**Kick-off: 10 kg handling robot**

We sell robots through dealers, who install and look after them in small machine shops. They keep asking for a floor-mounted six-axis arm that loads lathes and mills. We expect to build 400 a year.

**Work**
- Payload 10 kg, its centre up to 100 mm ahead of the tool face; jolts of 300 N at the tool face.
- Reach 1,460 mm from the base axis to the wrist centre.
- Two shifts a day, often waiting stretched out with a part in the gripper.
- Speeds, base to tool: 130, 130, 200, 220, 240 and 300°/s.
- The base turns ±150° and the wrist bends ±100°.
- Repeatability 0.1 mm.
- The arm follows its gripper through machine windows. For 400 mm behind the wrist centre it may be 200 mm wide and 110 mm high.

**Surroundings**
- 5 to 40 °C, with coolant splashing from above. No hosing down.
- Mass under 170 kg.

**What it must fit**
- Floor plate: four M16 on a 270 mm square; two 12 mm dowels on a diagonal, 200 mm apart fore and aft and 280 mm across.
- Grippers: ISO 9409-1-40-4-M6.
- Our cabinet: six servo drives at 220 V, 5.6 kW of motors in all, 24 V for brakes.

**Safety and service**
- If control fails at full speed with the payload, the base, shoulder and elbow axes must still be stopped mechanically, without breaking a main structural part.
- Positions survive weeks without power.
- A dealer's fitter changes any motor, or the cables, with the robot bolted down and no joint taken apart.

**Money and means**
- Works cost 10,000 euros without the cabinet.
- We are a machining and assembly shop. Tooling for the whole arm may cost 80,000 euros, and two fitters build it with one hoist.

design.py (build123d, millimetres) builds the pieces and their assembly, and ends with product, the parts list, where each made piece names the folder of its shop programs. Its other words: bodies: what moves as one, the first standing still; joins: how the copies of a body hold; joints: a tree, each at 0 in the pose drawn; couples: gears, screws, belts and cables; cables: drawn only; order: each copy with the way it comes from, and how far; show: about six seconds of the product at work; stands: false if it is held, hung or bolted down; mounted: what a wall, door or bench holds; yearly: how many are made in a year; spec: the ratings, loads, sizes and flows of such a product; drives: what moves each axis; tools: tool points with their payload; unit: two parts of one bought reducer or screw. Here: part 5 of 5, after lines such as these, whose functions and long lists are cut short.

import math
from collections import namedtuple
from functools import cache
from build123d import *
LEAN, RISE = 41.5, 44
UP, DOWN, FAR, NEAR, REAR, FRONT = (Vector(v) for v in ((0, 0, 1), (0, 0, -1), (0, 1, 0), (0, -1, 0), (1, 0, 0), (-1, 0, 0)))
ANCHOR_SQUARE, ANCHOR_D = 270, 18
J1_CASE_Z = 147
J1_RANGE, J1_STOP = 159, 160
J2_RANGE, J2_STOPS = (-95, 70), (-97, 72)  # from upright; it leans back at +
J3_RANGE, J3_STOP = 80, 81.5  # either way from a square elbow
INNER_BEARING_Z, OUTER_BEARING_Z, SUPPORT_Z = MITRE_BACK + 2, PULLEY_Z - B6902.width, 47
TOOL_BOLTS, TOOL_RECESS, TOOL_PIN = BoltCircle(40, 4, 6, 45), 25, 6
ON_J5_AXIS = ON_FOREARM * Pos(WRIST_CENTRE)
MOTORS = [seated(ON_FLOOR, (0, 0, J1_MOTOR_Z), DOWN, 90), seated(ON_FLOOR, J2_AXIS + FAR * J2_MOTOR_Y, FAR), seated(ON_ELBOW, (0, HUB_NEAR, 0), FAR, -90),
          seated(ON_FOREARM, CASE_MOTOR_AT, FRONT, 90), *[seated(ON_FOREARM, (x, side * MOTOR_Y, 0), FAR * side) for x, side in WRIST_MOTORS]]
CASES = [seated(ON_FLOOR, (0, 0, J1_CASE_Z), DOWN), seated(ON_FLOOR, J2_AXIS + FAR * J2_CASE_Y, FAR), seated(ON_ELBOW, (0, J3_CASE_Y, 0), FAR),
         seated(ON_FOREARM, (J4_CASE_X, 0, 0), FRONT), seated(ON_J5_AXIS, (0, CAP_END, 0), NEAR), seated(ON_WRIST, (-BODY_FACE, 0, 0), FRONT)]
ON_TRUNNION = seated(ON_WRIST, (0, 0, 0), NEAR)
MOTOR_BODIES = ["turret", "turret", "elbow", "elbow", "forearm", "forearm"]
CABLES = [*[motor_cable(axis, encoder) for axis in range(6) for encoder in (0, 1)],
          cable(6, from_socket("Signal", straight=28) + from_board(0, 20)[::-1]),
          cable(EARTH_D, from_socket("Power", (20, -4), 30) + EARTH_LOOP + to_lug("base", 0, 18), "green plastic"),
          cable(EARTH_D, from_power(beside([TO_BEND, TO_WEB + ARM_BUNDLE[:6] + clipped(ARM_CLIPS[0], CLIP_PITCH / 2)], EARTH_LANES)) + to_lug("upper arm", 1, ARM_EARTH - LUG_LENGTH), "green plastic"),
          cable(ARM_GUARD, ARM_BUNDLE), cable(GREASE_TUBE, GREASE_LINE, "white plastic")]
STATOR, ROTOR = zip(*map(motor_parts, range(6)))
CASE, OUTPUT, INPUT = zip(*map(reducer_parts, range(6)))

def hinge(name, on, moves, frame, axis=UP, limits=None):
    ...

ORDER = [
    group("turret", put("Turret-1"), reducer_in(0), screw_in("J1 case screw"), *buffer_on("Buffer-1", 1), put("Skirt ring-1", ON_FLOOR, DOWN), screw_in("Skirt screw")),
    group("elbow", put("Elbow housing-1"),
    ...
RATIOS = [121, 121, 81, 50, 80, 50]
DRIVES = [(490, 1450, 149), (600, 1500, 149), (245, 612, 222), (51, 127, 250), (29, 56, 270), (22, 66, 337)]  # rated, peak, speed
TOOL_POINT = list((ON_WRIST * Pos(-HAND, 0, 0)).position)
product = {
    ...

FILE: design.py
    # J1 to J3 meet their stops 1 to 2 degrees past each end of their ranges; the controller keeps the wrist's ranges.
    "joints": [
        hinge("J1", "base", "turret", Pos(0, 0, J1_CASE_Z), UP, (-J1_RANGE, J1_RANGE)),
        hinge("J2", "turret", "upper arm", CASES[1], UP, [end - LEAN for end in J2_RANGE]),
        hinge("J3", "upper arm", "elbow", CASES[2], UP, [end - RISE + LEAN for end in (-J3_RANGE, J3_RANGE)]),
        hinge("J4", "elbow", "forearm", CASES[3], UP, (-180, 180)),
        hinge("J5", "forearm", "wrist", ON_J5_AXIS, FAR, (RISE - 115, RISE + 115)),
        hinge("J6", "wrist", "flange", CASES[5], UP, (-360, 360)),
        *[hinge(f"J{axis + 1} rotor", on, f"J{axis + 1} rotor", MOTORS[axis]) for axis, on in enumerate(MOTOR_BODIES)],
        hinge("J4 input", "elbow", "J4 input", CASES[3]), hinge("J5 input", "forearm", "J5 input", CASES[4], DOWN), hinge("J6 input", "wrist", "J6 input", CASES[5]),
        hinge("cross shaft", "wrist", "cross shaft", ON_TRUNNION * Pos(0, 0, INNER_BEARING_Z)),
    ],
    "couples": [
        *[{"follows": f"J{axis + 1} rotor", "drive": f"J{axis + 1}", "ratio": sign * RATIOS[axis], "between": [INPUT[axis][0], OUTPUT[axis][0]], "unit": True} for axis, sign in enumerate((1, 1, -1))],
        *[{"follows": f"J{axis + 1} input", "drive": f"J{axis + 1}", "ratio": -RATIOS[axis], "between": [INPUT[axis][0], OUTPUT[axis][0]], "unit": True} for axis in (3, 4, 5)],
        {"follows": "cross shaft", "drive": "J6 input", "ratio": -1, "between": ["Mitre gear-1", "Mitre gear-2"]},
        {"follows": "J4 rotor", "drive": "J4 input", "between": ["Pulley-1", "J4 pulley-1"], "belt": "J4 belt-1"},
        {"follows": "J5 rotor", "drive": "J5 input", "between": ["Pulley-2", "Pulley-4"], "belt": "J5 belt-1"},
        {"follows": "J6 rotor", "drive": "cross shaft", "between": ["Pulley-3", "Pulley-5"], "belt": "J6 belt-1"},  # it also turns with J5, by the same angle
    ],
    # the lesser of the reducer's rating and of what the motor gives through it, at 85% (cycloidal) or 70% (strain wave and belt)
    # Stretched out with the payload 100 mm off the flange, J2 holds 500 N m of its 600.
    # Limits of acceleration, set by the J4 bearing: J1, J2 and J3 take 0.5 s or more to full speed (213 N m at most), and joint moves are slowed to 9 m/s2 across the forearm at the payload (240 N m).
    # The peak torques serve only in an emergency stop: 375 N m on that bearing, of the 1,000 that it bears as a static load.
    # At full speed the J4 motor runs at 3,125 rpm and the J5 motor at 3,600, of the 5,000 that they reach.
    "drives": [{"joint": f"J{axis + 1}", "by": [STATOR[axis][1], ROTOR[axis][0]], "rated": rated, "peak": peak, "speed": speed, "brake": True, **({"with": "J5"} if axis == 5 else {})}
               for axis, (rated, peak, speed) in enumerate(DRIVES)],
    "tools": [{"on": "Tool flange-1", "at": TOOL_POINT, "payload_kg": 10}],
    # Rails, all from the cabinet, which holds the six servo drives, the brake outputs and the stop circuit:
    #   220 V, three phases for each motor, by the power socket: J1 and J3 7.5 A, J2 8 A, 22 A peak, on 4 x 1.5 mm2; J4 2.8 A, 8 A peak, J5 and J6 1.6 A, 5 A peak, on 4 x 0.5 mm2
    #   24 V for each brake, from its drive's brake output, on a pair in the motor's power cable: 0.8 A for J1 to J3, 0.3 A for J4 to J6
    #   5 V, 0.9 A for the six encoders, by the signal socket, the board and one encoder cable each, with an RS-485 pair to that axis's drive
    #   3.6 V, 0.3 mA from the cell on the board, on a pair in each encoder cable, to keep the count of turns; a capacitor keeps it for ten minutes while the cell is changed
    #   earth from the power socket to a milled, masked seat in the base, through the socket's shell to the rear plate, on a lead to such a seat on the upper arm, and in each power cable to its motor's frame and the link that carries it
    #   screens: those of the power cables end on the socket's shell, those of the encoders on the board's chassis net, which the standoffs earth
    # The last two cables are the guard round the arm's bundle, corrugated PA12 conduit, and the PA12 grease tube of J1.
    # Each drive limits its motor's current and trips on overload; the cabinet's breaker guards the drives.
    # The stop buttons on cabinet and pendant cut the drives' power and the 24 V, so that the brakes close. The arm has no fan and no other sensor.
    "cables": CABLES,
    "order": ORDER,
    "show": [
        {"move": {"J1": 45, "J2": -62, "J3": -5, "J5": -22}, "seconds": 1.6},
        {"move": {"J2": -82, "J3": -10, "J5": 3, "J6": 45}, "seconds": 0.8},
        {"move": {"J2": -50, "J3": 5, "J5": -44}, "seconds": 1.0},
        {"move": {"J1": -125, "J4": 90, "J5": 100, "J6": 180}, "seconds": 1.9},
        {"move": {"J2": -85, "J3": -15, "J4": 0, "J5": 11, "J6": -90}, "seconds": 1.3},
        {"move": {"J1": 0, "J2": 0, "J3": 0, "J5": 0, "J6": 0}, "seconds": 2.2},
    ],
    "stands": False,
    "mounted": ["Base-1"],
    "spec": {"grams": 150000, "volts": 220, "watts": 5600, "mates": [["Tool flange-1", f"PCD {TOOL_BOLTS.pcd}"], ["Base-1", f"holes {ANCHOR_SQUARE}"]],
             "loads": [{"on": "Tool flange-1", "newtons": 300, "way": [0, 0, -1], "at": TOOL_POINT},  # the payload at 3 g
                       *[{"joint": f"J{axis + 1}", "newton_metres": peak} for axis, (_, peak, _) in enumerate(DRIVES)]]},
}
